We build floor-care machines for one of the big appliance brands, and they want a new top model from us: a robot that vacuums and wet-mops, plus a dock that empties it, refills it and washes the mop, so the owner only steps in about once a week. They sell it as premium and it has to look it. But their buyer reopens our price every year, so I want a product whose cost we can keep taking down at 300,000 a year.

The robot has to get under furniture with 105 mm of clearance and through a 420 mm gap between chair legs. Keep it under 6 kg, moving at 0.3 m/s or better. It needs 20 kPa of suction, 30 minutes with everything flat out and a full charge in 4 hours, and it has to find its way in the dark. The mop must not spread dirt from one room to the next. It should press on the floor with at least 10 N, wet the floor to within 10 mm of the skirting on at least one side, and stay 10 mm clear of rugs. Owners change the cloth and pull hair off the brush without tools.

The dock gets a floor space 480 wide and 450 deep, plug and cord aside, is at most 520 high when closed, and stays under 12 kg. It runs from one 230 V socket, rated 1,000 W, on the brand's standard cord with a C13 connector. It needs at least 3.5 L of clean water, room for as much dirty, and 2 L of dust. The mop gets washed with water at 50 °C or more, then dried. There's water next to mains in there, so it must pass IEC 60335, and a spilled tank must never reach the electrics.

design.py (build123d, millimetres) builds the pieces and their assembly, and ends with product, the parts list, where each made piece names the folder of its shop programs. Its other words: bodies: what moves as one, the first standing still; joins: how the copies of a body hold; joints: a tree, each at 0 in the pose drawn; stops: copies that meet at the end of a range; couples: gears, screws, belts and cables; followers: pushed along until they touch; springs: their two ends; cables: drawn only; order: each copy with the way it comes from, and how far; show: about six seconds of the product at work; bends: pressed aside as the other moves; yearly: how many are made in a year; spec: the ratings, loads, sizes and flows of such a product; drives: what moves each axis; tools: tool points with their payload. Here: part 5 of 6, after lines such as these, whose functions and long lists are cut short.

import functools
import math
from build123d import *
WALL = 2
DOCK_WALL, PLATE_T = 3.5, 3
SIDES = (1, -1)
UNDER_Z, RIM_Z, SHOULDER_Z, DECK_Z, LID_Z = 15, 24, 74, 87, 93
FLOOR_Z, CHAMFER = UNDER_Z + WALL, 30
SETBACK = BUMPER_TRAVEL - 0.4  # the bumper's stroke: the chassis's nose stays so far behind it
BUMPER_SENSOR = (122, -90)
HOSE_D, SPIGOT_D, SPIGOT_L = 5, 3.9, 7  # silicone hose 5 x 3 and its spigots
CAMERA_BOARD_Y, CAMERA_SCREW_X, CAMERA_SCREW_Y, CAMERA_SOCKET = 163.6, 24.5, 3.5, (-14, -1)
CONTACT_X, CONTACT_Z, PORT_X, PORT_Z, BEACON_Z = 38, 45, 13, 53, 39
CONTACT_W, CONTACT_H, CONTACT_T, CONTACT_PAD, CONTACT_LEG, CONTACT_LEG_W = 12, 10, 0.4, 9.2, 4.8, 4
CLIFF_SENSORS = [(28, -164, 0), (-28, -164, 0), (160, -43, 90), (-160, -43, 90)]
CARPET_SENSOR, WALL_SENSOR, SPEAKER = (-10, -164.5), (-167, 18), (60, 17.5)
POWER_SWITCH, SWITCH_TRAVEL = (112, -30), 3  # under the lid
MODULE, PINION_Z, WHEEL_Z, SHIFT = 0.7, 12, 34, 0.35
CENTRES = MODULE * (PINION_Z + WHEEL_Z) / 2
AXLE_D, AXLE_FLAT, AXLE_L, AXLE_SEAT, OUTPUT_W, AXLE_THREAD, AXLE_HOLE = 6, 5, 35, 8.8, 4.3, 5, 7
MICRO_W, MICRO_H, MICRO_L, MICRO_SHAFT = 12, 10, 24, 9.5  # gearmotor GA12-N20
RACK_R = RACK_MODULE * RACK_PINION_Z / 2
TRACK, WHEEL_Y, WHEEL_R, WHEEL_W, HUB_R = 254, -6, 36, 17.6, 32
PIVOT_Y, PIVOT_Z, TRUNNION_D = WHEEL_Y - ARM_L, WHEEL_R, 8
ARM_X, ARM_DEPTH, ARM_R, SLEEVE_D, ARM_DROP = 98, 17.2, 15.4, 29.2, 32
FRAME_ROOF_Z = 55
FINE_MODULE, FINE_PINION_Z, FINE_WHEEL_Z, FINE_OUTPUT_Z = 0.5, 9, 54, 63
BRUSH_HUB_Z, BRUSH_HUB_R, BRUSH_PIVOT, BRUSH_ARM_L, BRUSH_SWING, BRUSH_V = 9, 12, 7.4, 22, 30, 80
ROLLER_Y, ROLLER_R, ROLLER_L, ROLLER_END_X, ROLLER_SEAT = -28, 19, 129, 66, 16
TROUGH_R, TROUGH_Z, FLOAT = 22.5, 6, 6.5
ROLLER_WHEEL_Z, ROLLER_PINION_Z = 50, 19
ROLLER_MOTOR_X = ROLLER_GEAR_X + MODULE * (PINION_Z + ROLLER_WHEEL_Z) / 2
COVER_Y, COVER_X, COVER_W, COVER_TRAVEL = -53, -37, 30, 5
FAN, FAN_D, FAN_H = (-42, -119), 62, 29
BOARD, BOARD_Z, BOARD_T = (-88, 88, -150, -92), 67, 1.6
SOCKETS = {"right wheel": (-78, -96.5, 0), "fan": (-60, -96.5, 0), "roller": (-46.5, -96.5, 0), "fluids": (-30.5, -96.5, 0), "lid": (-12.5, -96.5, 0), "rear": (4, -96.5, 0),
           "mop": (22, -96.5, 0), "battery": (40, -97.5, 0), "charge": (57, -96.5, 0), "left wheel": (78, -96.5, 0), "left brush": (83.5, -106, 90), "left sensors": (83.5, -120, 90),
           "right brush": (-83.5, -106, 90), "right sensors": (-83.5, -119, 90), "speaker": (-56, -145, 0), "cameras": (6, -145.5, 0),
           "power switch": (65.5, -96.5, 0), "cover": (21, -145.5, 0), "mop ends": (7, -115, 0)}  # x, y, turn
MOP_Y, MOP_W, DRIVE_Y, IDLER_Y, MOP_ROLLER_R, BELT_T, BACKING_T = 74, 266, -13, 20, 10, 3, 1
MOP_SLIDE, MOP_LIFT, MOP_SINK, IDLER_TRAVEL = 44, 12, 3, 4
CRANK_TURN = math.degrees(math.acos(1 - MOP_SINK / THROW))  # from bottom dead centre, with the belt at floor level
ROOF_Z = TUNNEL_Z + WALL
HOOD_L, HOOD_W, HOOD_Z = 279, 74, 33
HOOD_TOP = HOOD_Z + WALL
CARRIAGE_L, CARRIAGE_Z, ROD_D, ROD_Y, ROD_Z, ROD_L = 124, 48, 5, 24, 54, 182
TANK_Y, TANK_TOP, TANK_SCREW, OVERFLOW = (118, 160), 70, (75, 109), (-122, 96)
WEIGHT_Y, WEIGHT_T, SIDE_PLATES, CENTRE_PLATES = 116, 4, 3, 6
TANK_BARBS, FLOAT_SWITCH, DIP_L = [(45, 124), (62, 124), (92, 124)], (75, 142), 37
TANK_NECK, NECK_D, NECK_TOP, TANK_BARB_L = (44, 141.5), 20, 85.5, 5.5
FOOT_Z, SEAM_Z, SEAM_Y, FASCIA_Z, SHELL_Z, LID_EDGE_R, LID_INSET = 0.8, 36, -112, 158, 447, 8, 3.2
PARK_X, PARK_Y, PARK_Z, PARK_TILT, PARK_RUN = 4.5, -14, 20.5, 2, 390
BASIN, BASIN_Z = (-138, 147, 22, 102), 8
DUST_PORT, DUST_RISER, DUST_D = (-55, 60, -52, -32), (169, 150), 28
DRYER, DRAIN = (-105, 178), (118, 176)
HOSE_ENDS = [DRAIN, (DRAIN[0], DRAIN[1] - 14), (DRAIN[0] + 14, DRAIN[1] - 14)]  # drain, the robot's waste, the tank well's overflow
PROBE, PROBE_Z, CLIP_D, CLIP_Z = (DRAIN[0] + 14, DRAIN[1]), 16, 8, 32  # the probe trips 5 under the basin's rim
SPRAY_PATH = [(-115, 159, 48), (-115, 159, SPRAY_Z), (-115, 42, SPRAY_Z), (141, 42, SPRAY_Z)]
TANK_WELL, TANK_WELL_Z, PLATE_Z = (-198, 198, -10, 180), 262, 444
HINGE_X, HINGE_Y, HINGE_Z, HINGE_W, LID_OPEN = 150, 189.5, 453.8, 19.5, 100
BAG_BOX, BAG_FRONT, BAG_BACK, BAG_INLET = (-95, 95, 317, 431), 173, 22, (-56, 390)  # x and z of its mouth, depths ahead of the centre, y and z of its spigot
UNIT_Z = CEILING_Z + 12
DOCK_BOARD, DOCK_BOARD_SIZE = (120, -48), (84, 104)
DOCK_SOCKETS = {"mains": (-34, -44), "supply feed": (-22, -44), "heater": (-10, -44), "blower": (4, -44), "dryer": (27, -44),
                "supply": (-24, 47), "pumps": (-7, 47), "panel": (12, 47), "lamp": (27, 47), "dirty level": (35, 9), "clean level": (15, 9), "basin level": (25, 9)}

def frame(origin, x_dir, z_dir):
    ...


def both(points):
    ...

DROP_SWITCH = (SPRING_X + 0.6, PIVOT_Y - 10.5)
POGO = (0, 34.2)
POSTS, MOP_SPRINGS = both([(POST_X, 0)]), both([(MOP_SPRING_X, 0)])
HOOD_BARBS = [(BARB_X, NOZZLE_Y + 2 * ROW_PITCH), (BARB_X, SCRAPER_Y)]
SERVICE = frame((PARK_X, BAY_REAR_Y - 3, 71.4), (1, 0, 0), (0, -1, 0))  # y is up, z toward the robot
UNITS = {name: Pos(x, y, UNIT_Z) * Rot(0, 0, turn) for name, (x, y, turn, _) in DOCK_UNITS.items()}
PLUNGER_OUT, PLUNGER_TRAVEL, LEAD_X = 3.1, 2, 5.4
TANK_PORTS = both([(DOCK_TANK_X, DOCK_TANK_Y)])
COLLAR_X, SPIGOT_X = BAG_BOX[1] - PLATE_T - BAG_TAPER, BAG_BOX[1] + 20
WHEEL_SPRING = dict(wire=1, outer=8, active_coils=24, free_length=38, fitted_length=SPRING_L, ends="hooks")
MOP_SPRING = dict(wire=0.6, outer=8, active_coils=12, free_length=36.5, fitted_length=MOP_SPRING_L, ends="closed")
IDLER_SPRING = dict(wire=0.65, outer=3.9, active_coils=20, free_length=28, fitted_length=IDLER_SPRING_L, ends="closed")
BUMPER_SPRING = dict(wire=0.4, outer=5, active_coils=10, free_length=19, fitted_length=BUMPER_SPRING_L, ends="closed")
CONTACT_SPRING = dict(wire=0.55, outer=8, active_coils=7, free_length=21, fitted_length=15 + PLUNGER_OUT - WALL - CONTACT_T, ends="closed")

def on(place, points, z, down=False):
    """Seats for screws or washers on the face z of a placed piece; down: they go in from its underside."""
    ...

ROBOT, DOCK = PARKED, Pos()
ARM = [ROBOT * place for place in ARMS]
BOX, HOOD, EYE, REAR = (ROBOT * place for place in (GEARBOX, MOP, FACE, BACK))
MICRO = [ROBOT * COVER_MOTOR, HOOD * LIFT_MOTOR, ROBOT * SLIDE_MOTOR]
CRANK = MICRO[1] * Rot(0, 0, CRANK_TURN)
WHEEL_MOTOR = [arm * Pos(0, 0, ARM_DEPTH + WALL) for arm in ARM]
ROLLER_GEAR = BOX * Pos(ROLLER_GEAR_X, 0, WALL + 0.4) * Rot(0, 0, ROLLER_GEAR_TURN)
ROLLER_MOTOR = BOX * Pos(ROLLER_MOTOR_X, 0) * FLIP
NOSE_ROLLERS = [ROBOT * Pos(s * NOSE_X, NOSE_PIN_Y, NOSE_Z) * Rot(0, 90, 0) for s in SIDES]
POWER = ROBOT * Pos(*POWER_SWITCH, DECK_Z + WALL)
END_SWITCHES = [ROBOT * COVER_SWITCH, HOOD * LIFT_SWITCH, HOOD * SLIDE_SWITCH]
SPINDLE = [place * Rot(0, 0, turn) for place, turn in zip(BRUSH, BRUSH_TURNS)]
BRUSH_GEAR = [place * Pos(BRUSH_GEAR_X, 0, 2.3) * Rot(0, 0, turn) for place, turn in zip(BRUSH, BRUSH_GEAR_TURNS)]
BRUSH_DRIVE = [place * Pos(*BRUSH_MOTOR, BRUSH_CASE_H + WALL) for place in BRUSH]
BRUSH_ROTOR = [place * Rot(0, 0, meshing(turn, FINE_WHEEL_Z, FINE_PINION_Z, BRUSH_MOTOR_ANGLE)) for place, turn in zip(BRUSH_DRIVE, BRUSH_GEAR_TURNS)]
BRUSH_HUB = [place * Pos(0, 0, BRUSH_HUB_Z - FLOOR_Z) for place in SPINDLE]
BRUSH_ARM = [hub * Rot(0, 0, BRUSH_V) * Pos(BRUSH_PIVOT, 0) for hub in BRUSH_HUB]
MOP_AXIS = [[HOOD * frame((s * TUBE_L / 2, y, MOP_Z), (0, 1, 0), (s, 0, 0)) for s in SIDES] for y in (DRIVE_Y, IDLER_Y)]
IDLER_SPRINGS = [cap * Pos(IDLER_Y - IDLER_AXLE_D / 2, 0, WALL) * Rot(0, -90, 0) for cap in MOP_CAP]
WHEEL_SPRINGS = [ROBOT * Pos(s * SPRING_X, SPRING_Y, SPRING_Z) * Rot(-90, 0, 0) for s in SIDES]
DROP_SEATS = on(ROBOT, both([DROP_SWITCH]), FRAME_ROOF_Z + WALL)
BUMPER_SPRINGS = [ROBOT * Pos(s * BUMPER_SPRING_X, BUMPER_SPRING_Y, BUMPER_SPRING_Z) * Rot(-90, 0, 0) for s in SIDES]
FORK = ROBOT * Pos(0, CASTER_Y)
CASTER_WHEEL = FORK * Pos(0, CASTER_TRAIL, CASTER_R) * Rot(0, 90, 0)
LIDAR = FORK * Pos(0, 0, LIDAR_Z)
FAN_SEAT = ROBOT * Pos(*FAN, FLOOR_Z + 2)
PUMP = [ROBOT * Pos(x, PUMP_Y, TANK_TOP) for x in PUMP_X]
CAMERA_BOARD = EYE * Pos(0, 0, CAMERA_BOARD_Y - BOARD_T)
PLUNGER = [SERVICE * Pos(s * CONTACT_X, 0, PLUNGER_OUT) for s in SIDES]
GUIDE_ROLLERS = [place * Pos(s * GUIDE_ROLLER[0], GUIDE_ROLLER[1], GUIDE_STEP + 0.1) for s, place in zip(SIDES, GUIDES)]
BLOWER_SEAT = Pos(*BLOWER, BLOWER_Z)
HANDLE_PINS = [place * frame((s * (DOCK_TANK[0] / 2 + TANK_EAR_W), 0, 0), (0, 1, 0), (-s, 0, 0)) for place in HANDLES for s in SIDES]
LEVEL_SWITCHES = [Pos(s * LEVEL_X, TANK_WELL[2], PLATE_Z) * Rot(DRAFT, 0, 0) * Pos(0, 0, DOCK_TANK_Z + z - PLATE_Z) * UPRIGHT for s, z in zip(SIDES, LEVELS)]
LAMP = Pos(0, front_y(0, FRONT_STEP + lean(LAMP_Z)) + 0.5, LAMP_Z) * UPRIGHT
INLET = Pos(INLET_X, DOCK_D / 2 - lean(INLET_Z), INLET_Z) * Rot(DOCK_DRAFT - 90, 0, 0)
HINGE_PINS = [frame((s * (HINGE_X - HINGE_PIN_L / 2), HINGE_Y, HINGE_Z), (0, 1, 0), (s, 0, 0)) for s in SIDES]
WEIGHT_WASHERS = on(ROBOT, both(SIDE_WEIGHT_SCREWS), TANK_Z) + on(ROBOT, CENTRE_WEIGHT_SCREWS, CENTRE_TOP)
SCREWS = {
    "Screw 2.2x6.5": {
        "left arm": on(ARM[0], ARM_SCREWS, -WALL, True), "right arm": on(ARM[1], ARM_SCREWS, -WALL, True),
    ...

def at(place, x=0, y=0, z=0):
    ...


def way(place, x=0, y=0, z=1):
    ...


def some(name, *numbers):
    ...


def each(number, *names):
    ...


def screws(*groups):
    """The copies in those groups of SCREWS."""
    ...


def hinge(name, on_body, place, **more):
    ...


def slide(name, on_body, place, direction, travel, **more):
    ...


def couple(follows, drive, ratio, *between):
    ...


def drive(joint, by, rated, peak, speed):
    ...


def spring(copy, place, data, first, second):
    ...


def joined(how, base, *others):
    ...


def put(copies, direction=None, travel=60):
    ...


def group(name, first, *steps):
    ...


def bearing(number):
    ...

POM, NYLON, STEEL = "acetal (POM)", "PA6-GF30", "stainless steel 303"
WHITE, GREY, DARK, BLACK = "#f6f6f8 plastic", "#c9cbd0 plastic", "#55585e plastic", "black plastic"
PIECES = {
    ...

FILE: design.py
    **{name: {"bought": kind, "finish": "grey rubber", "material": "silicone", "grams": 1} for name, kind in {
        "Check valve": "funnel-mouthed slit valve in a grommet 8 mm", "Dock nozzle": "bellows docking nozzle in a grommet 6 mm", "Duckbill valve": "duckbill valve 4 mm",
        "Leg plug": "sealing plug 10 mm", "Tank plug": "sealing plug 17 mm with pull tab", "Spray cap": "end cap for tube 6 mm"}.items()},
    **{name: {"bought": kind, "finish": "stainless steel", "material": STEEL, "grams": grams} for name, kind, grams in (
        ("Hinge pin", "knurled pin 4 x 30", 3), ("Handle pin", "knurled pin 4 x 10", 1), ("Caster pin", "knurled pin 3 x 20", 1.1), ("Nose pin", "knurled pin 2 x 14", 0.35))},
    "Bristles": {"bought": "nylon bristle tuft 2 x 58", "finish": GREY, "material": "PA6", "grams": 0.3, "flexible": True},

    **{name: {"bought": size} for name, size in {
        "Bearing outer ring": "BEARING 686", "Bearing inner ring": "BEARING 686", "Foot": "FOOT 12x3", "Magnet": "MAGNET 6x3",
        "Arm pin": "ISO2338 2x18", "Drive pin": "ISO2338 2x18", "Brush pin": "ISO2338 2x10", "Roller pin": "ISO2338 2x16",
        "Washer M3": "ISO7089 M3", "Washer M4": "ISO7089 M4"}.items()},
    **{size: {"bought": size.replace("Screw", "ISO7045" if "M" in size else "TAPPING")} for size in SCREWS},  # the metric ones have a thread-lock patch
}
PIECES["Axle"]["threads"] = [{"male": False, "d": 2.5, "pitch": 0.45, "from": [0, 0, AXLE_L], "to": [0, 0, AXLE_L - AXLE_THREAD]}]

UP, DOWN, AHEAD = way(ROBOT), way(ROBOT, z=-1), way(ROBOT, 0, -1, 0)
LEFT, RIGHT = [1, 0, 0], [-1, 0, 0]  # as the robot sees them
ABOVE, BELOW, FRONT, BEHIND = [0, 0, 1], [0, 0, -1], [0, -1, 0], [0, 1, 0]
MOP_UP = {"lift crank": 180 - CRANK_TURN}
OUT = {"after": {**MOP_UP, "robot": PARK_RUN}}
RPM = 6  # degrees a second
RACK_RATE = 180 / (math.pi * RACK_R)  # degrees of a rack pinion for each mm
SIDE_PLATE_COPIES, CENTRE_PLATE_COPIES = some("Side weight", *range(1, 2 * SIDE_PLATES + 1)), some("Centre weight", *range(1, CENTRE_PLATES + 1))
WEIGHT_WASHER_COPIES = some("Washer M3", *range(9, 9 + len(WEIGHT_WASHERS)))

BODIES = {
    "dock": ["Dock base-1"],
    "robot": [*each(1, "Chassis", "Top shell", "Lid", "Disc", "Touch board", "Pogo plug", "Pogo socket", "Rear panel", "Battery", "Battery cover", "Main board", "Vision module", "Heat sink",
                    "Battery pad", "Battery plug", "Power switch", "Tank plug",
                    "Carpet sensor", "Wall sensor", "Speaker", "Lidar", "Left wheel frame", "Right wheel frame", "Duct boot", "Bin well", "Fan duct", "Bin", "Bin lid",
                    "Bin flap", "Bin gasket", "Filter", "Fan", "Exhaust foam", "Dosing pump", "Mop heater", "Air pump", "Dirty tank", "Clean tank", "Dirty tank lid", "Clean tank lid", "Duckbill valve"),
              *(copy for n in (1, 2) for copy in each(n, "Bumper spring", "Bumper sensor", "Contact", "Check valve", "Wheel spring", "Drop switch", "Brush case", "Brush case lid",
                                                       "Brush pin", "Brush motor", "Felt seal", "Fan gasket", "Guide rod", "Rod keeper", "Float switch", "Dip tube", "Nose pin")),
              *(copy for n in (1, 2, 3, 4) for copy in each(n, "Magnet", "Cliff sensor", "Washer M3")), "Infrared link-2", *each(3, "Micro gearmotor", "Motor clamp"),
              *SIDE_PLATE_COPIES, *CENTRE_PLATE_COPIES, *WEIGHT_WASHER_COPIES,
              *screws("weights", "slide motor", "deck units", "main board", "bumper", "brush drives", "wheel frames", "bin well", "keepers", "battery", "top shell", "fan duct",
                      "left brush motor", "right brush motor")],
    "bumper": [*each(1, "Bumper", "Bezel", "Camera window", "Light bar", "Camera board"), *some("Camera", 1, 2), *screws("camera")],
    "roller float": [*each(1, "Roller housing", "Roller guard", "Guard lip", "Roller gear case", "Roller gear cover", "Roller pin", "Roller motor", "Micro gearmotor", "Motor clamp", "End switch"),
                     *some("Bearing outer ring", 5, 6), *screws("gear cover", "gear case", "cover motor", "roller motor")],
    "roller": ["Roller axle-1", "Output gear-3", *some("Bearing inner ring", 5, 6), "Roller core-1", "Roller vanes-1", "Magnet-21"],
    "roller gear": ["Roller gear-1"],
    "roller rotor": ["Roller rotor-1", "Roller pinion-1"],
    "power switch": ["Power slider-1"],
    "carpet cover": ["Carpet cover-1"],
    "cover pinion": each(1, "Micro gearmotor shaft", "Rack pinion"),
    "mop slide": ["Mop carriage-1", *each(2, "Micro gearmotor", "Motor clamp"), *some("Mop spring", 1, 2), *some("End switch", 2, 3), *screws("lift motor")],
    "slide pinion": ["Micro gearmotor shaft-3", "Rack pinion-2"],
    "lift crank": ["Micro gearmotor shaft-2", "Lift crank-1"],
    "mop lift": [*each(1, "Mop hood", "Nozzle bar", "Scraper", "Mop belt", "Mop cloth", "Mop frame", "Left mop cap", "Right mop cap", "Belt motor", "Lift yoke"), *some("Idler spring", 1, 2),
                 *screws("left cap", "right cap", "belt motor", "yoke")],
    "mop belt": [*each(1, "Mop tube", "Mop tube skin", "Belt motor shaft", "Drive pin"), *some("Drive plug", 1, 2)],
    "idler slide": ["Idler axle-1"],
    "idler": [*each(2, "Mop tube", "Mop tube skin"), *some("Idler plug", 1, 2)],
    "caster": [*each(1, "Caster fork", "Caster pin", "Washer M4"), *screws("caster")],
    "caster wheel": ["Caster wheel-1"],
    "lidar": ["Lidar head-1"],
    "fan": ["Fan impeller-1"],
    "blower": ["Blower impeller-1"],
    "dock lid": ["Dock lid-1", *some("Hinge pin", 1, 2)],
}
JOINTS = [
    # Parked, the slope, the contacts and the nozzles' bellows push it out with 11 N; the idle gear trains, the mop and the seal hold with about 20 N.
    # While water passes, the wheels press it onto the nozzles.
    slide("robot", "dock", ROBOT, (0, -1, 0), [0, PARK_RUN], lifts_off=True, comes_out=True, after=MOP_UP),  # it drives out on its wheels and follows the ramp down
    slide("bumper", "robot", EYE, (0, 0, -1), [0, SETBACK], holds_by="load"),  # a knock on one side also skews it within its slots' play
    hinge("roller float", "robot", ROBOT * frame((0, PIVOT_Y, PIVOT_Z), (0, 1, 0), (1, 0, 0)), range=[0, FLOAT], holds_by="load"),
    hinge("roller", "roller float", BOX), hinge("roller gear", "roller float", ROLLER_GEAR), hinge("roller rotor", "roller float", BOX * Pos(ROLLER_MOTOR_X, 0)),
    slide("carpet cover", "roller float", ROBOT * Pos(COVER_X, COVER_Y, ROLLER_R), (0, 0, -1), [0, COVER_TRAVEL], **OUT),
    hinge("cover pinion", "roller float", MICRO[0], range=[0, COVER_TRAVEL * RACK_RATE], **OUT),
    slide("mop slide", "robot", HOOD * Pos(0, 0, ROD_Z), (-1, 0, 0), [0, MOP_SLIDE], **OUT),
    hinge("slide pinion", "robot", MICRO[2]),
    hinge("lift crank", "mop slide", CRANK, range=[-CRANK_TURN, 180 - CRANK_TURN]),
    slide("mop lift", "mop slide", HOOD * Pos(0, 0, CARRIAGE_Z), (0, 0, 1), [-MOP_SINK, MOP_LIFT]),
    hinge("mop belt", "mop lift", MOP_AXIS[0][0]),
    slide("idler slide", "mop lift", MOP_AXIS[1][0], (-1, 0, 0), [0, IDLER_TRAVEL - 0.1], holds_by="hand"),  # its springs hold it against the belt
    hinge("idler", "idler slide", MOP_AXIS[1][0]),
    hinge("caster", "robot", FORK), hinge("caster wheel", "caster", CASTER_WHEEL),
    slide("power switch", "robot", POWER, (1, 0, 0), [0, SWITCH_TRAVEL], holds_by=each(1, "Power switch", "Power slider")),
    hinge("lidar", "robot", LIDAR), hinge("fan", "robot", FAN_SEAT), hinge("blower", "dock", BLOWER_SEAT),
    hinge("dock lid", "dock", HINGE_PINS[1], range=[0, LID_OPEN], holds_by="hand"),
]
COUPLES = [
    couple("roller gear", "roller", -WHEEL_Z / ROLLER_PINION_Z, "Roller gear-1", "Output gear-3"),
    couple("roller rotor", "roller gear", -ROLLER_WHEEL_Z / PINION_Z, "Roller pinion-1", "Roller gear-1"),
    couple("carpet cover", "cover pinion", 1 / RACK_RATE, "Carpet cover-1", "Rack pinion-1"),
    couple("slide pinion", "mop slide", -RACK_RATE, "Rack pinion-2", "Mop carriage-1"),
    {"follows": "idler", "drive": "mop belt", "between": ["Mop tube skin-2", "Mop tube skin-1"], "belt": "Mop belt-1"},
]
DRIVES = [
    drive("roller", ["Roller motor-1", "Roller rotor-1"], 0.1, 0.35, 1400 * RPM),
    drive("cover pinion", each(1, "Micro gearmotor", "Micro gearmotor shaft"), 0.15, 0.4, 50 * RPM),
    drive("lift crank", each(2, "Micro gearmotor", "Micro gearmotor shaft"), 0.15, 0.4, 50 * RPM),
    drive("mop slide", each(3, "Micro gearmotor", "Micro gearmotor shaft"), 15, 40, 50),
    drive("mop belt", ["Belt motor-1", "Belt motor shaft-1"], 0.35, 0.6, 110 * RPM),
    drive("lidar", ["Lidar-1", "Lidar head-1"], 0.002, 0.004, 360 * RPM),
    drive("fan", ["Fan-1", "Fan impeller-1"], 0.009, 0.015, 60000 * RPM),
    drive("blower", ["Blower-1", "Blower impeller-1"], 0.15, 0.3, 32000 * RPM),
]
STOPS = [
    {"joint": "mop slide", "at": 0, "between": ["Mop carriage-1", "Rod keeper-1"]},
    {"joint": "mop slide", "at": MOP_SLIDE, "between": ["Mop carriage-1", "Rod keeper-2"]},
    {"joint": "roller float", "at": 0, "between": ["Roller housing-1", "Chassis-1"]},
    {"joint": "carpet cover", "at": COVER_TRAVEL, "between": ["Carpet cover-1", "Roller guard-1"]},
    {"joint": "dock lid", "at": LID_OPEN, "between": ["Dock lid-1", "Tank well-1"]},
]
SPRINGS = []
FOLLOWERS = [{"joint": "mop lift", "between": ["Lift yoke-1", "Lift crank-1"], "toward": -1}]
JOINS = [
    *joined("glue", "Dock base-1", *some("Foot", *range(1, 7)), *each(1, "Port seal", "Spray tube", "Level probe")), *joined("rests", "Dock base-1", "Washboard-1"),
    ["Spray cap-1", "Spray tube-1", "press"], *joined("press", "Tank well-1", *some("Leg plug", 1, 2, 3, 4)), *joined("glue", "Tank well-1", *some("Level switch", 1, 2)),
    *joined("glue", "Front frame-1", "Front pane-1", "Light strip-1"), *joined("glue", "Front frame-1", *some("Magnet", 5, 6, 7, 8)),
    ["Mains inlet-1", "Dock shell-1", "snap"], ["Status lamp-1", "Front wall-1", "glue"], *joined("glue", "Front wall-1", *some("Magnet", 9, 10, 11, 12)), *([f"Magnet-{n}", f"Magnet-{n + 4}", "magnet"] for n in (5, 6, 7, 8)),
    *joined("snap", "Service panel-1", *some("Dock nozzle", 1, 2)), ["Infrared link-1", "Service panel-1", "glue"], *joined("glue", "Tank well-1", *some("Valve seat", 1, 2)),
    *joined("rests", "Tank well-1", *some("Dock tank", 1, 2)), *joined("press", "Dock lid-1", *some("Hinge pin", 1, 2)),
    *(join for n in (13, 14, 15, 16) for join in ([f"Magnet-{n}", "Bag door-1", "glue"], [f"Magnet-{n + 4}", "Bag box-1", "glue"], [f"Magnet-{n}", f"Magnet-{n + 4}", "magnet"])),
    ["Door gasket-1", "Bag door-1", "glue"], ["Dust bag-1", "Bag box-1", "rests"],
    *joined("glue", "Blower-1", *some("Blower mount", 1, 2)), ["Blower mount-1", "Bay liner-1", "glue"],
    *joined("glue", "Chassis-1", *some("Cliff sensor", 1, 2, 3, 4), *each(1, "Wall sensor", "Carpet sensor", "Speaker")),
    *joined("glue", "Top shell-1", *some("Bumper sensor", 1, 2), "Pogo socket-1"), *joined("glue", "Lid-1", *some("Magnet", 1, 2, 3, 4)),
    *([f"Magnet-{n + 1}", screw, "magnet"] for n, screw in enumerate(screws("top shell")[:4])),
    ["Vision module-1", "Main board-1", "solder"], ["Heat sink-1", "Vision module-1", "glue"], ["Scale inhibitor-1", "Tank valve-2", "press"],
    *([f"{name}-{n}", lid, how] for n, lid in enumerate(each(1, "Dirty tank lid", "Clean tank lid"), 1) for name, how in (("Float switch", "glue"), ("Dip tube", "press"))),
    ["Disc-1", "Lid-1", "snap"], ["Touch board-1", "Disc-1", "glue"], ["Pogo plug-1", "Touch board-1", "solder"],
    ["Bezel-1", "Bumper-1", "glue"], ["Camera window-1", "Bezel-1", "glue"], ["Light bar-1", "Camera window-1", "glue"], *joined("solder", "Camera board-1", *some("Camera", 1, 2)),
    *joined("stake", "Rear panel-1", *some("Contact", 1, 2)), *joined("snap", "Rear panel-1", *some("Check valve", 1, 2)), ["Infrared link-2", "Rear panel-1", "glue"],
    *([*each(n, "Motor pinion", "Wheel rotor"), "press"] for n in (1, 2)), ["Roller pinion-1", "Roller rotor-1", "press"],
    *(join for n, axle, case in ((1, "Axle-1", "Left arm-1"), (2, "Axle-2", "Right arm-1"), (3, "Roller axle-1", "Roller gear case-1")) for join in (
        *joined("press", axle, f"Output gear-{n}", *some("Bearing inner ring", 2 * n - 1, 2 * n)), *joined("press", case, *some("Bearing outer ring", 2 * n - 1, 2 * n)))),
    ["Roller pin-1", "Roller gear case-1", "press"], ["Magnet-21", "Roller core-1", "glue"], ["Magnet-21", "Roller axle-1", "magnet"], ["Roller vanes-1", "Roller core-1", "overmould"],
    ["Roller guard-1", "Roller housing-1", "snap"], ["Guard lip-1", "Roller guard-1", "glue"], ["End switch-1", "Roller housing-1", "glue"], *joined("glue", "Mop carriage-1", *some("End switch", 2, 3)),
    ["Nose pin-1", "Battery cover-1", "press"], ["Nose pin-2", "Chassis-1", "press"], ["Battery pad-1", "Battery-1", "glue"], ["Battery plug-1", "Main board-1", "solder"],
    ["Power switch-1", "Top shell-1", "glue"], ["Tank plug-1", "Dirty tank lid-1", "press"],
    ["Rack pinion-1", "Micro gearmotor shaft-1", "press"], ["Lift crank-1", "Micro gearmotor shaft-2", "press"], ["Rack pinion-2", "Micro gearmotor shaft-3", "press"],
    ["Duct boot-1", "Bin well-1", "press"], ["Bin-1", "Bin well-1", "rests"], ["Bin lid-1", "Bin-1", "snap"], ["Bin flap-1", "Bin-1", "glue"], ["Bin gasket-1", "Bin-1", "glue"],
    *joined("glue", "Fan-1", *some("Fan gasket", 1, 2), "Exhaust foam-1"),
    *joined("weld", "Mop hood-1", "Nozzle bar-1", "Scraper-1"), ["Right mop cap-1", "Mop hood-1", "snap"],
    *joined("press", "Mop tube-1", "Mop tube skin-1", *some("Drive plug", 1, 2)), *joined("press", "Mop tube-2", "Mop tube skin-2", *some("Idler plug", 1, 2)),
    ["Mop cloth-1", "Mop belt-1", "glue"], ["Duckbill valve-1", "Dirty tank lid-1", "press"], ["Dirty tank lid-1", "Dirty tank-1", "weld"], ["Clean tank lid-1", "Clean tank-1", "weld"], ["Caster pin-1", "Caster fork-1", "press"],
]
# No press force passes a bearing's balls. Each axle stands on an anvil and takes its gear-side bearing by the inner ring, to a stop at AXLE_SEAT;
# a sleeve on the outer ring presses both into the housing. A flat ram on both rings presses the other bearing home, with housing and axle backed.
# The output gear goes on with the axle's far end on the anvil.
ORDER = []

for k, (side, s) in enumerate(zip(("left", "right"), SIDES)):
    n, arm, wheel, brush = k + 1, f"{side} arm", f"{side} wheel", f"{side} brush"
    arm_copy, frame_copy = f"{arm.capitalize()}-1", f"{wheel.capitalize()} frame-1"
    gears, pins, rings = some("Arm gear", *range(3 * n - 2, 3 * n + 1)), some("Arm pin", *range(3 * n - 2, 3 * n + 1)), (2 * n - 1, 2 * n)
    train = [(f"{side} rotor", f"Motor pinion-{n}"), *((f"{side} gear {i + 1}", gear) for i, gear in enumerate(gears)), (wheel, f"Output gear-{n}")]
    dock_side = ("right", "left")[k]  # the dock's sides are the viewer's, the robot's are its own
    BODIES.update({
        arm: [arm_copy, *each(n, "Arm cover", "Wheel motor"), *pins, *some("Bearing outer ring", *rings), *screws(arm, f"{side} motor")],
        wheel: [*each(n, "Axle", "Output gear", "Wheel hub", "Tyre"), *some("Bearing inner ring", *rings), *screws(wheel)],
        f"{side} rotor": each(n, "Wheel rotor", "Motor pinion"), **{name: [gear] for name, gear in train[1:4]},
        brush: [*each(n, "Brush spindle", "Brush hub", "Brush cap", "Bristles"), *screws(brush)],
        f"{brush} arm": [f"Brush arm-{n}", f"Bristles-{n + 2}"], f"{brush} gear": [f"Brush gear-{n}"], f"{brush} rotor": each(n, "Brush rotor", "Brush pinion"),
        f"{side} drop button": [f"Drop button-{n}"], f"{side} nose roller": [f"Nose roller-{n}"], f"{dock_side} guide roller": [f"Guide roller-{n}"],
        f"{dock_side} tank handle": [f"Tank handle-{n}", *some("Handle pin", *rings)],
        f"{dock_side} contact": [f"Contact plunger-{n}", f"Contact-{n + 2}", f"Washer M3-{n + 6}", *screws(f"{dock_side} plunger")]})
    JOINTS += [
        hinge(arm, "robot", ARM[k], axis=RIGHT, range=[0, ARM_DROP], lifted=True, **OUT),
        *(hinge(name, arm, ARM[k] * Pos(i * CENTRES, 0, ARM_DEPTH), axis=LEFT) for i, (name, _) in enumerate(train)),
        hinge(brush, "robot", SPINDLE[k], **OUT), hinge(f"{brush} gear", "robot", BRUSH_GEAR[k]), hinge(f"{brush} rotor", "robot", BRUSH_ROTOR[k]),
        hinge(f"{brush} arm", brush, BRUSH_ARM[k], range=[-BRUSH_SWING, BRUSH_SWING], holds_by="load", **OUT),
        slide(f"{side} drop button", "robot", DROP_SEATS[k] * Pos(0, 0, 5), (0, 1, 0), [0, 1]),
        hinge(f"{side} nose roller", "robot", NOSE_ROLLERS[k]), hinge(f"{dock_side} guide roller", "dock", GUIDE_ROLLERS[k]),
        hinge(f"{dock_side} tank handle", "dock", HANDLE_PINS[2 * k], range=[0, 180], holds_by="hand", after={"dock lid": LID_OPEN}),
        slide(f"{dock_side} contact", "dock", PLUNGER[k], (0, 0, 1), [-PLUNGER_TRAVEL, PLUNGER_TRAVEL], holds_by="load", **OUT)]
    COUPLES += [
        *(couple(fast, slow, -WHEEL_Z / PINION_Z, pinion, gear) for (fast, pinion), (slow, gear) in list(zip(train, train[1:]))[::-1]),
        couple(f"{brush} gear", brush, -FINE_OUTPUT_Z / FINE_PINION_Z, *each(n, "Brush gear", "Brush spindle")),
        couple(f"{brush} rotor", f"{brush} gear", -FINE_WHEEL_Z / FINE_PINION_Z, *each(n, "Brush pinion", "Brush gear"))]
    DRIVES += [drive(wheel, each(n, "Wheel motor", "Wheel rotor"), 0.25, 0.8, 100 * RPM), drive(brush, each(n, "Brush motor", "Brush rotor"), 0.05, 0.15, 200 * RPM)]
    FOLLOWERS += [{"joint": f"{side} drop button", "between": [f"Drop button-{n}", arm_copy], "toward": 1}]
    STOPS += [{"joint": arm, "at": end, "between": [arm_copy, frame_copy]} for end in (0, ARM_DROP)]
    SPRINGS += [
        spring(f"Wheel spring-{n}", WHEEL_SPRINGS[k], WHEEL_SPRING, arm, "robot"), spring(f"Bumper spring-{n}", BUMPER_SPRINGS[k], BUMPER_SPRING, "bumper", "robot"),
        spring(f"Mop spring-{n}", on(HOOD, MOP_SPRINGS, HOOD_TOP)[k], MOP_SPRING, "mop lift", "mop slide"),
        spring(f"Idler spring-{n}", IDLER_SPRINGS[k], IDLER_SPRING, "idler slide", "mop lift"),
        spring(f"Contact spring-{n}", SERVICE * Pos(s * CONTACT_X, 0, -15), CONTACT_SPRING, "dock", f"{dock_side} contact")]
    JOINS += [
        *joined("press", arm_copy, *pins), [*each(n, "Tyre", "Wheel hub"), "overmould"], [f"Drop switch-{n}", frame_copy, "glue"],
        *([*each(n, *pair), "press"] for pair in (("Brush pin", "Brush case"), ("Brush pinion", "Brush rotor"))), [*each(n, "Dock tank lid", "Dock tank"), "snap"],
        *joined("press", f"Tank handle-{n}", *some("Handle pin", *rings)), [*each(n, "Tank gasket", "Dock tank lid"), "glue"],
        *joined("glue", f"Dock tank-{n}", *each(n, "Tank valve", "Tank float")), [*each(n, "Bristles", "Brush hub"), "glue"], [f"Bristles-{n + 2}", f"Brush arm-{n}", "glue"], [f"Contact-{n + 2}", f"Contact plunger-{n}", "stake"]]
    inboard, outboard = way(ARM[k], z=-1), way(ARM[k])
    ORDER += [
        group(wheel, f"Wheel hub-{n}", {"put": [f"Tyre-{n}"], "in_place": "poured"}),  # injected over the hub
        group(f"{side} axle", f"Axle-{n}", put(bearing(rings[0]), inboard)),
        group(arm, arm_copy, put(f"@{side} axle", inboard), put(bearing(rings[1]), outboard),
              put(each(n, "Wheel motor", "Wheel rotor"), outboard), put(screws(f"{side} motor"), inboard), put(f"Motor pinion-{n}", inboard), put(pins, inboard),
              *(put(copy, inboard) for copy in (*gears, *each(n, "Output gear", "Arm cover"))), put(screws(arm), inboard), put(f"@{wheel}", outboard), put(screws(wheel), outboard)),
        group(f"{brush} motor", f"Brush case lid-{n}", put(each(n, "Brush motor", "Brush rotor"), UP), put(screws(f"{brush} motor"), DOWN), put(f"Brush pinion-{n}", DOWN)),
        group(f"{brush} drive", f"Brush case-{n}", *(put(copy, UP) for copy in each(n, "Brush pin", "Brush spindle", "Brush gear")), put(f"@{brush} motor", UP)),
        group(f"{brush} arm", f"Brush arm-{n}", put(f"Bristles-{n + 2}", way(BRUSH_ARM[k], 1, 0, 0))),
        group(brush, f"Brush hub-{n}", put(f"Bristles-{n}", way(BRUSH_HUB[k], 1, 0, 0)), put(f"@{brush} arm", DOWN), put(f"Brush cap-{n}", DOWN)),
        group(f"{dock_side} contact", f"Contact plunger-{n}", put(f"Contact-{n + 2}", FRONT)),
        group(f"{dock_side} guide", f"{dock_side.capitalize()} guide-1", put(f"Guide roller-{n}", ABOVE), put(f"Washer M3-{n + 4}", ABOVE), put(screws("guide rollers")[k], ABOVE)),
        group(f"{dock_side} tank lid", f"Dock tank lid-{n}", put(f"Tank gasket-{n}", BELOW)),
        group(f"{dock_side} dock tank", f"Dock tank-{n}", put(f"Tank valve-{n}", BELOW), put([f"Tank float-{n}", *k * ["Scale inhibitor-1"]], [0, -0.005, 1], 180),
              put(f"@{dock_side} tank lid", ABOVE, 90), put(f"Tank handle-{n}", ABOVE), put(f"Handle pin-{rings[0]}", LEFT), put(f"Handle pin-{rings[1]}", RIGHT))]

ASTERN = way(ROBOT, 0, 1, 0)
ORDER += [
    group("roller axle", "Roller axle-1", put(bearing(5), LEFT)),
    group("roller drive", "Roller gear case-1", put("@roller axle", LEFT, 90), put(bearing(6), RIGHT),
          put(each(1, "Roller motor", "Roller rotor"), RIGHT), put(screws("roller motor"), LEFT),
          *(put(copy, LEFT, 90) for copy in ("Roller pinion-1", "Output gear-3", *each(1, "Roller pin", "Roller gear", "Roller gear cover"))), put(screws("gear cover"), LEFT)),
    group("roller", "Roller core-1", {"put": ["Roller vanes-1"], "in_place": "poured"}, put("Magnet-21", RIGHT, 150)),  # the vanes are injected over the core
    group("guard", "Roller guard-1", put("Guard lip-1", AHEAD, 10)),
    group("roller unit", "Roller housing-1", put("@roller", DOWN), put("@roller drive", LEFT), put(screws("gear case"), RIGHT, 8),
          put("Carpet cover-1", DOWN), put(each(1, "Micro gearmotor", "Micro gearmotor shaft"), UP), put("Motor clamp-1", UP), put(screws("cover motor"), UP),
          {"put": ["Rack pinion-1"], "path": [way(ROBOT, -8.3, 0, 0), way(ROBOT, 0, -5, 40)]}, put("End switch-1", UP),
          {"put": ["@guard"], "turn": {"at": at(ROBOT, 0, ROLLER_Y - TROUGH_R, TROUGH_Z), "axis": RIGHT, "angle": 2.5}, "path": [way(ROBOT, 0, 2.4, 0), way(ROBOT, 0, 0, -40)]}),
    group("belt roller", "Mop tube-1", put("Drive pin-1", AHEAD), put("Mop tube skin-1", RIGHT, 280), put("Drive plug-1", LEFT), put("Drive plug-2", RIGHT)),
    group("idler", "Mop tube-2", put("Mop tube skin-2", RIGHT, 280), put("Idler plug-1", LEFT), put("Idler plug-2", RIGHT)),
    group("track", "Mop belt-1", put("Mop cloth-1", RIGHT, 290)),
    group("mop cassette", "Left mop cap-1", put("Mop frame-1", RIGHT), put(screws("left cap"), LEFT), put("@belt roller", RIGHT, 290), put("Idler spring-1", RIGHT, 290),
          put("Idler axle-1", RIGHT, 290), put("@idler", RIGHT, 290), put("Idler spring-2", RIGHT), put("Right mop cap-1", RIGHT), put(screws("right cap"), RIGHT), put("@track", LEFT, 290)),
    group("lift drive", each(2, "Micro gearmotor", "Micro gearmotor shaft"), put("Lift crank-1", LEFT)),
    group("carriage", "Mop carriage-1", put("@lift drive", UP), put("Motor clamp-2", UP), put(screws("lift motor"), UP), put(some("End switch", 2, 3), UP), put(some("Guide rod", 1, 2), LEFT, 200),
          put("Rod keeper-1", LEFT), put("Rod keeper-2", RIGHT)),
    group("mop", "Mop hood-1", put(["Nozzle bar-1", "Scraper-1"], DOWN), put(each(1, "Belt motor", "Belt motor shaft"), LEFT), put(screws("belt motor"), UP),
          put(some("Mop spring", 1, 2), UP), put("@carriage", UP), put("Lift yoke-1", UP), put(screws("yoke"), UP)),
    group("slide drive", each(3, "Micro gearmotor", "Micro gearmotor shaft"), put("Rack pinion-2", AHEAD)),
    group("caster", "Caster fork-1", put("Caster wheel-1", DOWN), put("Caster pin-1", LEFT)),
    group("fan", ["Fan-1", "Fan impeller-1"], put("Fan gasket-1", DOWN), put("Fan gasket-2", UP), put("Exhaust foam-1", ASTERN)),
    *(group(tank.lower(), f"{tank} lid-1", put(f"Float switch-{n}", UP), put([f"Dip tube-{n}", *valve], DOWN), put(f"{tank}-1", DOWN))
      for n, tank, valve in ((1, "Dirty tank", ["Duckbill valve-1"]), (2, "Clean tank", []))),
    group("main board", "Main board-1", put("Vision module-1", UP), put("Heat sink-1", UP), put("Battery plug-1", DOWN)),
    group("battery", "Battery-1", put("Battery pad-1", UP)),
    group("battery cover", "Battery cover-1", put("Nose roller-1", DOWN), put("Nose pin-1", LEFT)),
    group("rear panel", "Rear panel-1", put([*some("Contact", 1, 2), *some("Check valve", 1, 2), "Infrared link-2"], ASTERN)),
    group("camera board", "Camera board-1", put(some("Camera", 1, 2), AHEAD)),
    group("camera front", "Camera window-1", put("Light bar-1", AHEAD), put("Bezel-1", AHEAD), put("@camera board", ASTERN), put(screws("camera"), ASTERN)),
    group("bumper", "Bumper-1", put("@camera front", ASTERN, 220)),
    group("top", "Top shell-1", put(some("Bumper sensor", 1, 2), DOWN), put("Pogo socket-1", UP), put(each(1, "Power switch", "Power slider"), UP), put("@bumper", DOWN, 90), put(some("Bumper spring", 1, 2), DOWN, 90),
          put(some("Washer M3", 1, 2, 3, 4), DOWN, 90), put(screws("bumper"), DOWN, 90)),
    group("bin", "Bin-1", put(["Filter-1", "Bin flap-1"], UP), put("Bin gasket-1", AHEAD), put("Bin lid-1", UP)),
    group("lid", "Lid-1", put(some("Magnet", 1, 2, 3, 4), DOWN), put("Disc-1", UP), put("Touch board-1", DOWN), put("Pogo plug-1", DOWN)),
    group("robot", "Chassis-1", put(["@mop", "@caster", "Nose roller-2"], DOWN, 90), put("Nose pin-2", RIGHT), put(screws("keepers"), UP), put("Washer M4-1", UP), put(screws("caster"), UP),
          *(put(copies, UP, 100) for copies in (
              *SIDE_PLATE_COPIES, *CENTRE_PLATE_COPIES, WEIGHT_WASHER_COPIES, screws("weights"),
              [*some("Cliff sensor", 1, 2, 3, 4), *each(1, "Carpet sensor", "Wall sensor", "Speaker")], ["@left brush drive", "@right brush drive"], screws("brush drives"),
              "@roller unit", ["@left arm", "@right arm"], each(1, "Left wheel frame", "Right wheel frame"), screws("wheel frames"), *(each(n, "Drop switch", "Drop button") for n in (1, 2)), some("Wheel spring", 1, 2),
              "@fan", "Bin well-1", "Duct boot-1", "Fan duct-1", screws("bin well", "fan duct"), "@slide drive", "Motor clamp-3", screws("slide motor"),
              [*each(1, "Dosing pump", "Mop heater", "Air pump"), "@dirty tank", "@clean tank"], ["Lidar-1", "Lidar head-1"], screws("deck units"), "@main board", screws("main board"),
              "@rear panel", "@top", screws("top shell"), ["@bin", "Tank plug-1"], "@lid")),
          put("@battery", DOWN), put("@battery cover", DOWN), put(screws("battery"), DOWN),
          put(some("Felt seal", 1, 2), DOWN), put(["@left brush", "@right brush"], DOWN), put(screws("left brush", "right brush"), DOWN), put("@mop cassette", RIGHT, 320)),
    group("service panel", "Service panel-1", put([*some("Dock nozzle", 1, 2), "Infrared link-1", *some("Contact spring", 1, 2)], FRONT), put(["@left contact", "@right contact"], FRONT),
          put(some("Washer M3", 7, 8), BEHIND), put(screws("left plunger", "right plunger"), BEHIND)),
    group("blower", ["Blower-1", "Blower impeller-1"], put("Blower mount-1", BELOW), put("Blower mount-2", ABOVE)),
    group("front wall", "Front wall-1", put([*some("Magnet", 9, 10, 11, 12), "Status lamp-1"], FRONT)),
    group("shell", "Dock shell-1", put("Mains inlet-1", BEHIND)),
    group("bag box", "Bag box-1", put(some("Magnet", 17, 18, 19, 20), FRONT)),
    group("spray tube", "Spray tube-1", put("Spray cap-1", LEFT)),
    group("tank well", "Tank well-1", put(some("Valve seat", 1, 2), ABOVE, 220), put(some("Level switch", 1, 2), FRONT), put("@bag box", BELOW, 320), put(screws("bag box"), ABOVE)),
    group("bag door", "Bag door-1", put([*some("Magnet", 13, 14, 15, 16), "Door gasket-1"], BEHIND)),
    group("front", "Front frame-1", put(some("Magnet", 5, 6, 7, 8), BEHIND, 100), put("Light strip-1", FRONT, 100), put("Front pane-1", FRONT, 100)),
    put("Dock base-1"), put([*some("Foot", *range(1, 7)), "Dust cover-1"], BELOW), put(screws("dust cover"), BELOW),
    put(["@spray tube", "Level probe-1"], ABOVE), put(["Port seal-1", "Washboard-1", "Dryer-1", "@left guide", "@right guide"], ABOVE), put(screws("guides"), BELOW), put(screws("dryer"), ABOVE),
    put("Bay liner-1", ABOVE, 130), put(screws("liner"), ABOVE, 130), put("@service panel", BEHIND), put(screws("service panel"), BEHIND),
    put([*each(1, "Power supply", "Water heater", "Solenoid valve", "Silencer", "Dock board"), *some("Dock pump", 1, 2)], ABOVE), put(screws("dock units", "dock board"), ABOVE, 180),
    put("@blower", ABOVE, 140), put("@shell", [0, 0.012, 1], 300), *(put(copies, ABOVE, 320) for copies in ("@tank well", screws("legs"), some("Leg plug", 1, 2, 3, 4))),
    # The front is still open: the tank, dust and overflow hoses and the level switches' leads are joined through it.
    put("@front wall", FRONT, 120), put(screws("front wall"), FRONT),
    *(put(copies, ABOVE, 320) for copies in (screws("plate"), ["@left dock tank", "@right dock tank"], "Dock lid-1")),
    put("Hinge pin-1", LEFT), put("Hinge pin-2", RIGHT), put("Dust bag-1", FRONT, 170), put("@bag door", FRONT), put("@front", FRONT, 100), put("@robot", AHEAD, PARK_RUN),
]


# ======== Cables and hoses ========
def end(body, place, x=0, y=0, z=0, toward=(0, 0, 1)):
    """Where a cable leaves a part, and which way."""
    return [body, at(place, x, y, z), way(place, *toward)]


def plug(name, along_row=0):
    x, y, turn = SOCKETS[name]
    return end("robot", ROBOT * Pos(x, y, BOARD_Z + BOARD_T) * Rot(0, 0, turn), along_row)


def dock_plug(name, along_row=0):
    return end("dock", Pos(*DOCK_BOARD, UNIT_Z + BOARD_T) * Pos(*DOCK_SOCKETS[name]), along_row)


def cable(d, finish, first, last, *by_way_of):
    """From one end to the other, by way of points in the frame of the robot or of the dock; a fourth word names a body that carries the point."""
    body, place = ("dock", DOCK) if first[0] == "dock" else ("robot", ROBOT)
    return {"d": d, "finish": finish, "through": [first, *([p[3] if p[3:] else body, at(place, *p[:3])] for p in by_way_of), [*last[:2], [-v for v in last[2]]]]}


LEAD, EARTH, HOSE = "black rubber", "green rubber", "light grey rubber"
PLUS_X, MINUS_X, PLUS_Y, MINUS_Z = (1, 0, 0), (-1, 0, 0), (0, 1, 0), (0, 0, -1)
CLIFFS = [end("robot", ROBOT, x, y, FLOOR_Z + 9) for x, y, _ in CLIFF_SENSORS]
BUMPS = [end("robot", ROBOT, x - math.copysign(6, x), y, DECK_Z - 6, (-math.copysign(1, x), 0, 0)) for x, y in both([BUMPER_SENSOR])]
DROPS = [end("robot", ROBOT, x, y, FRAME_ROOF_Z + WALL + 8) for x, y in both([DROP_SWITCH])]
FLOATS = [end("robot", ROBOT, x, y, TANK_TOP + 2 * WALL) for x, y in both([FLOAT_SWITCH])]
DIRTY_BARBS, CLEAN_BARBS = ([end("robot", ROBOT, s * x, y, TANK_TOP + WALL + TANK_BARB_L) for x, y in TANK_BARBS] for s in SIDES)
MOP_BARBS = [end("mop lift", HOOD, x, y, HOOD_TOP + SPIGOT_L) for x, y in HOOD_BARBS]
PORTS = [end("robot", REAR, s * PORT_X, PORT_Z, -10.4, MINUS_Z) for s in SIDES]
NOZZLE_TAILS = [end("dock", SERVICE, s * PORT_X, PORT_Z - CONTACT_Z, -20, MINUS_Z) for s in SIDES]
TANK_SEATS = [end("dock", DOCK, x, y, TANK_WELL_Z + PLATE_T - 20, MINUS_Z) for x, y in TANK_PORTS]


def spigot(n, x):
    return end("robot", PUMP[n], x, 15.5, 12, PLUS_Y)


def dock_spigot(name, x):
    y, z = {"heater": (28.5, 26), "valve": (23.5, 24)}.get(name, (32.5, 26))
    return end("dock", UNITS[name], x, y, z, PLUS_Y)


# Robot rails, all on the main board:
#   VBAT 14.4 V from the 4S2P battery through two 7 A blades a pole and a 12 A fuse; the two rear contacts charge it with 16.8 V, 2 A through a diode.
#        All loads at their rated power draw 9.7 A. The controller reads the pack's gauge and its own dividers on VBAT and the contacts.
#   VM   is VBAT behind the stop switch, which the stop key, or a lid that is off, opens through a latch until the controller arms it anew; it feeds every drive:
#        DRV8870 bridges whose shunts show a jam: roller 2.8 A on a 3 A plug, belt 1.8 A, side brushes 1 A each;
#        DRV8871 bridges: wheels 1.9 A each, watched by their encoders; air pump 0.9 A; cover, slide and lift 0.6 A each, stopped by their end switches;
#        the fan's own driver 4.8 A on two 3 A pins a pole; low-side switches for the dosing pump 0.2 A and the mop heater 1.4 A.
#        Jams reach those limits for 0.3 s at most, and the heater is dropped while the gauge reads over 10 A.
#   3.3 V 2 A, started by the power switch: controller, gyro, wheel encoders, keys, end switches, and the cliff, carpet, wall, bumper, drop, level and infrared sensors.
#   5 V  2 A, started by the controller: vision module, lidar, amplifier, and the camera board with its lamps and its own 3.3 V for the cameras.
# Dock rails, all on the dock board:
#   230 V from the fused inlet: power supply, and relays for the water heater 4.4 A, the blower 2.9 A and the dryer 0.3 A, one at a time.
#   24 V 1.3 A: both pumps, the valve, the lamp and the relays; 3.3 V from it for the controller, the infrared link and the three level sensors.
#   16.8 V 2 A from the same supply, switched to the contacts once the robot has answered.
# Each lead below names the socket that it starts from; all are sheathed pairs or bundles but the single cores to the contacts and the earth.
# Those to the top shell and the bumper lie in loops, so that they are plugged in while the top is held 100 above its place.
CABLES = [
    cable(HOSE_D, HOSE, spigot(1, 18), MOP_BARBS[0], (-10, 74, 84), (32, 83, 82), (66, 84, 83), (96, 89, 78)),  # warm water to the nozzle bar
    cable(HOSE_D, HOSE, DIRTY_BARBS[2], MOP_BARBS[1], (91, 116, 84), (87, 89, 77), (88, 70, 79), (94, 53, 71)),  # waste water from the scraper
    cable(HOSE_D, HOSE, CLEAN_BARBS[1], spigot(0, 9), (-66, 117, 84)),  # clean tank to the dosing pump
    cable(HOSE_D, HOSE, spigot(0, 19), spigot(1, -18), (-82, 75, 83), (-69, 79, 83), (-58, 74, 84)),  # dosing pump to the heater
    cable(HOSE_D, HOSE, DIRTY_BARBS[0], spigot(2, 9), (47, 116, 84), (55, 89, 78)),  # the air pump draws on the dirty tank, or blows it empty
    cable(HOSE_D, HOSE, CLEAN_BARBS[0], PORTS[0], (-30, 142, 82), (-21, 152, 60)),  # filling
    cable(HOSE_D, HOSE, DIRTY_BARBS[1], PORTS[1], (30, 133, 80), (23, 151, 63)),  # emptying
    cable(HOSE_D, HOSE, CLEAN_BARBS[2], end("robot", ROBOT, *OVERFLOW, ROOF_Z + SPIGOT_L), (-105, 115, 84)),  # vent and overflow of the clean tank, onto the mop
    cable(2.6, LEAD, plug("cameras"), end("bumper", CAMERA_BOARD, *CAMERA_SOCKET, 0, MINUS_Z), (10, -141, 77), (21, -131, 77), (41, -127, 82), (54, -129, 82), (61, -140, 80), (52, -150, 77), (35, -157, 78), (0, -155, 76), (-13, -154, 66)),  # both cameras and their lamps
    cable(2.6, LEAD, plug("left wheel", 2), end("left arm", WHEEL_MOTOR[0], z=35.5), (103, -85, 70), (136, -82, 66)),  # motor and encoder
    cable(2.6, LEAD, plug("right wheel", -2), end("right arm", WHEEL_MOTOR[1], z=35.5), (-88, -91, 78), (-104, -87, 72), (-144, -88, 73)),  # motor and encoder
    cable(2.6, LEAD, plug("fan"), end("robot", FAN_SEAT, -FAN_D / 2, 0, 11, MINUS_X), (-73, -90, 79), (-79, -89, 59), (-78, -110, 43)),
    cable(2.6, LEAD, plug("left brush"), end("robot", BRUSH_DRIVE[0], z=27), (87, -109, 80)),
    cable(2.6, LEAD, plug("right brush"), end("robot", BRUSH_DRIVE[1], z=27), (-90, -106, 79)),

    cable(2.6, LEAD, plug("roller"), end("roller float", ROLLER_MOTOR, z=40), (-41, -97, 81), (-14, -94, 82), (-3, -81, 71), (13, -77, 48)),  # roller motor
    cable(2.6, LEAD, plug("cover", -3), end("roller float", MICRO[0], 0, 2, -MICRO_L, MINUS_Z), (7, -94, 77), (4, -78, 50)),  # carpet cover
    cable(2, LEAD, plug("cover", 2), end("roller float", END_SWITCHES[0], toward=MINUS_Z), (18, -140, 82), (8, -118, 81), (1, -96, 78), (-2, -85, 65), (-5, -80, 49), (-40, -77, 34)),  # its end switch
    cable(2, LEAD, plug("mop ends", -2), end("mop slide", END_SWITCHES[1], 4.5, 3, 6, PLUS_Y), (0, -110, 81), (-18, -92, 78), (-74, -89, 84), (-80, -64, 80), (-81, 16, 76), (-76, 42, 76), (-69, 62, 80), (-39, 65, 75, "mop slide")),  # the lift's switch
    cable(2, LEAD, plug("mop ends", 2), end("mop slide", END_SWITCHES[2], 0, 3, 1.5, PLUS_Y), (25, -96, 80), (74, -75, 72), (83, -44, 75), (81, 16, 76), (65, 57, 75), (52, 64, 73), (39, 65, 67, "mop slide"), (32, 62, 58, "mop slide")),  # the slide's switch
    cable(2.6, LEAD, plug("power switch"), end("robot", POWER, 6, 0, -5, PLUS_X), (89, -56, 84), (101, 7, 80), (119, 10, 80), (129, 1, 81)),
    cable(2.6, LEAD, plug("mop", -4), end("robot", MICRO[2], 3, 3, -MICRO_L, PLUS_Y), (-63, -101, 83), (-83, -66, 79), (-79, 32, 83), (-79, 53, 80), (-84, 70, 77), (-83, 79, 76), (-64, 106, 79), (-47, 117, 85)),  # slide
    cable(2.6, LEAD, plug("mop"), end("mop slide", MICRO[1], -5.5, 2, 1 - MICRO_L, MINUS_X), (17, -97, 83), (-13, -92, 84), (-64, -93, 81), (-79, -64, 78), (-85, -35, 76), (-79, 17, 74), (-74, 41, 74), (-66, 57, 75), (-37, 64, 73, "mop slide"), (-26, 63, 61, "mop slide")),  # lift
    cable(2.6, LEAD, plug("mop", 4), end("mop lift", HOOD, HOOD_L / 2 + 10.5, DRIVE_Y, 62), (95, -59, 77), (96, 30, 80), (124, 50, 82)),  # belt
    cable(1.6, LEAD, plug("charge", -1.2), end("robot", REAR, 4 - CONTACT_X, CONTACT_Z, -3.6, PLUS_X), (81, -72, 80), (80, 17, 81), (80, 57, 81), (24, 119, 66), (24, 152, 59)),  # plus
    cable(1.6, LEAD, plug("charge", 1.2), end("robot", REAR, CONTACT_X - 4, CONTACT_Z, -3.6, MINUS_X), (79, -71, 82), (80, 15, 83), (41, 83, 77), (-21, 131, 73)),  # minus
    cable(2.6, LEAD, plug("fluids", -8), end("robot", PUMP[2], -24, 0, 9, MINUS_X), (-41, -93, 82), (-73, -90, 85), (-78, 28, 78), (-68, 45, 77), (-56, 63, 78), (-38, 62, 78), (-14, 60, 78)),  # air pump
    cable(2.6, LEAD, plug("fluids", -4), end("robot", PUMP[0], -24, 0, 9, MINUS_X), (-68, -115, 82), (-113, -28, 81)),  # dosing pump
    cable(2.6, LEAD, plug("fluids", 1), end("robot", PUMP[1], -24, 0, 9, MINUS_X), (-36, -99, 82), (-64, -97, 83), (-77, -80, 80), (-79, -70, 76), (-79, 20, 68), (-72, 33, 75)),  # heater and its thermistor
    cable(2.6, LEAD, plug("fluids", 6), FLOATS[1], (-30, -94, 79), (-51, -102, 77), (-84, -83, 80), (-84, -55, 74), (-83, -7, 72), (-81, 29, 73), (-79, 51, 76), (-84, 72, 72), (-83, 108, 83)),
    cable(2.6, LEAD, plug("fluids", 9), FLOATS[0], (-15, -97, 82), (7, -87, 77), (69, -77, 75), (77, -70, 75), (78, -54, 71), (85, -10, 82), (82, 96, 75), (77, 128, 85)),
    cable(2.6, LEAD, plug("lid"), end("robot", ROBOT, POGO[0] + 6, POGO[1], DECK_Z - 1.2, PLUS_X), (44, -82, 81), (70, -83, 79), (80, -66, 78), (80, -18, 76), (78, 29, 68), (56, 36, 83), (14, 35, 80)),  # start and stop keys
    cable(2.6, LEAD, plug("rear", -4), end("robot", LIDAR, 0, -19, -4, (0, -1, 0)), (74, -77, 70), (81, -62, 65), (79, -6, 66), (79, 41, 68), (61, 63, 67), (18, 117, 66)),  # lidar
    cable(2.6, LEAD, plug("rear", 3), end("robot", REAR, 0, BEACON_Z, -7.4, MINUS_Z), (83, -70, 74), (79, -7, 72), (80, 56, 69), (25, 126, 75), (19, 155, 53)),  # infrared link
    cable(2.6, LEAD, plug("speaker"), end("robot", ROBOT, *SPEAKER, FLOOR_Z + 8), (-62, -140, 81), (-50, -114, 82), (33, -89, 80), (81, -68, 59), (81, -5, 57), (77, 4, 47)),
    cable(2.6, LEAD, plug("left wheel", -5), DROPS[0], (75, -95, 80)),
    cable(2.6, LEAD, plug("right wheel", 5), DROPS[1], (-74, -96, 79)),
    cable(2.6, LEAD, plug("left sensors", -3), CLIFFS[0], (78, -129, 83), (64, -145, 76), (49, -160, 61), (43, -161, 52)),
    cable(2.6, LEAD, plug("left sensors"), CLIFFS[2], (143, -69, 57)),
    cable(2.6, LEAD, plug("left sensors", 3), BUMPS[0], (135, -61, 82), (129, -46, 78), (109, -55, 79)),
    cable(2.6, LEAD, plug("right sensors", -6), end("robot", ROBOT, *CARPET_SENSOR, FLOOR_Z + 9), (-59, -148, 76), (-31, -158, 49)),
    cable(2.6, LEAD, plug("right sensors", -3), CLIFFS[1], (-79, -130, 83), (-65, -148, 75), (-45, -158, 50)),
    cable(2.6, LEAD, plug("right sensors"), CLIFFS[3], (-142, -71, 60)),
    cable(2.6, LEAD, plug("right sensors", 3), end("robot", ROBOT, *WALL_SENSOR, FLOOR_Z + 26), (-105, -95, 78), (-158, -31, 50)),
    cable(2.6, LEAD, plug("right sensors", 6), BUMPS[1], (-134, -64, 78), (-129, -48, 77), (-109, -56, 78)),
    cable(37, HOSE, end("dock", DOCK, *DUST_RISER, SEAM_Z + 20), end("dock", DOCK, SPIGOT_X, *BAG_INLET, PLUS_X), (172, 148, 135), (176, 90, 205), (180, 0, 226), (183, -52, 282), (170, -56, 358)),  # dust, corrugated 37 x 32
    cable(8, HOSE, TANK_SEATS[1], dock_spigot("clean", 12)),  # clean tank to its pump
    cable(8, HOSE, dock_spigot("clean", 28), dock_spigot("heater", -38), (-65, 112, 177), (-52, 135, 145), (-35, 154, 160)),
    cable(8, HOSE, dock_spigot("heater", 38), dock_spigot("valve", 16), (20, 155, 204), (3, 121, 222)),
    cable(8, HOSE, dock_spigot("valve", 0), NOZZLE_TAILS[1], (0, 78, 195), (0, 116, 197), (-5, 169, 148)),  # fills the robot
    cable(8, HOSE, dock_spigot("valve", -16), end("dock", DOCK, *SPRAY_PATH[0]), (-44, 102, 204), (-125, 150, 150), (-115, 157, 100)),  # to the spray tube
    cable(8, HOSE, end("dock", DOCK, *HOSE_ENDS[2], TANK_WELL_Z - 12, MINUS_Z), end("dock", DOCK, *HOSE_ENDS[2], SEAM_Z - 16)),  # drains the tank well into the basin
    cable(8, HOSE, dock_spigot("waste", 12), end("dock", DOCK, *HOSE_ENDS[0], BASIN_Z + 3), (117, 179, 131), (118, 176, 62), (118, 176, 42)),  # empties the basin
    cable(8, HOSE, TANK_SEATS[0], dock_spigot("waste", 28)),  # into the dirty tank
    cable(8, HOSE, NOZZLE_TAILS[0], end("dock", DOCK, *HOSE_ENDS[1], SEAM_Z - 16), (101, 174, 80)),  # the robot's waste water into the basin
    cable(5, LEAD, dock_plug("mains"), end("dock", INLET, 4, 0, -18, MINUS_Z), (49, -40, 175), (-17, 39, 189), (-55, 89, 171), (-49, 153, 158)),  # live and neutral
    cable(2.5, EARTH, end("dock", UNITS["heater"], -58, -10, 24.4, MINUS_X), end("dock", INLET, -6, 0, -18, MINUS_Z), (-71, 158, 158)),
    cable(2.5, EARTH, end("dock", DOCK, DRYER[0] - 17, DRYER[1], SEAM_Z + 70), end("dock", INLET, -6, -4, -18, MINUS_Z), (-105, 172, 126), (-78, 168, 126)),
    cable(4, LEAD, dock_plug("supply feed"), end("dock", UNITS["supply"], -20, -29, 16, (0, -1, 0)), (88, -72, 188), (31, -19, 174), (-40, -11, 182), (-69, -36, 176)),
    cable(3.5, LEAD, dock_plug("supply"), end("dock", UNITS["supply"], 30, -29, 16, (0, -1, 0)), (96, 0, 184), (44, -2, 172), (-68, -5, 180)),
    cable(5, LEAD, dock_plug("heater"), end("dock", UNITS["heater"], 30, -18, 16, (0, -1, 0)), (87, -64, 199)),
    cable(4, LEAD, dock_plug("blower"), end("dock", BLOWER_SEAT, 42, 0, 14, PLUS_X), (97, -95, 196), (55, -87, 149)),
    cable(4, LEAD, dock_plug("dryer"), end("dock", DOCK, DRYER[0] + 19, DRYER[1], SEAM_Z + 62), (147, -89, 185), (100, -49, 178), (67, -4, 185), (-1, 61, 195), (-32, 126, 192)),
    cable(2.6, LEAD, dock_plug("pumps", -5), end("dock", UNITS["clean"], -35, 0, 20, MINUS_X), (108, 1, 179), (38, 4, 176), (-35, 3, 179), (-138, 37, 181)),
    cable(2.6, LEAD, dock_plug("pumps"), end("dock", UNITS["waste"], -35, 0, 20, MINUS_X), (108, -6, 186)),
    cable(2.6, LEAD, dock_plug("pumps", 5), end("dock", UNITS["valve"], 0, -13, 18, (0, -1, 0)), (117, -5, 184)),
    cable(1.8, LEAD, dock_plug("panel", -6), end("right contact", PLUNGER[0], LEAD_X, 0, -WALL - CONTACT_T, MINUS_Z), (125, 0, 175), (96, 72, 197), (92, 164, 140), (60, 190, 82), (48, 184, 71.4), (48, 176, 71.4)),  # plus
    cable(1.8, LEAD, dock_plug("panel", -3), end("left contact", PLUNGER[1], -LEAD_X, 0, -WALL - CONTACT_T, MINUS_Z), (126, 0, 175), (92, 46, 192), (49, 124, 186), (7, 173, 138), (-32, 190, 82), (-39, 184, 71.4), (-39, 176, 71.4)),  # minus
    cable(2.6, LEAD, dock_plug("panel", 3), end("dock", SERVICE, 0, BEACON_Z - CONTACT_Z, -7, MINUS_Z), (136, 0, 185), (76, 72, 191), (32, 167, 145)),  # infrared link
    cable(2.6, LEAD, dock_plug("lamp"), end("dock", LAMP, 0, 0, -8, MINUS_Z), (148, -4, 185), (103, -39, 180), (48, -132, 177)),
    cable(2.6, LEAD, dock_plug("dirty level"), end("dock", LEVEL_SWITCHES[0], 0, -9, 2.5, (0, -1, 0)), (146, -30, 200), (130, -16, 270)),
    cable(2.6, LEAD, dock_plug("clean level"), end("dock", LEVEL_SWITCHES[1], 0, -9, 2.5, (0, -1, 0)), (120, -28, 195), (50, 2, 215), (-70, 0, 220), (-124, -12, 250)),
    cable(2.6, LEAD, dock_plug("basin level"), end("dock", DOCK, *PROBE, CLIP_Z + 4), (148, -22, 186), (150, 60, 186), (140, 150, 160), (136, 178, 100)),
]

ROLL = 360 / (2 * math.pi * WHEEL_R)  # degrees of a wheel for each mm
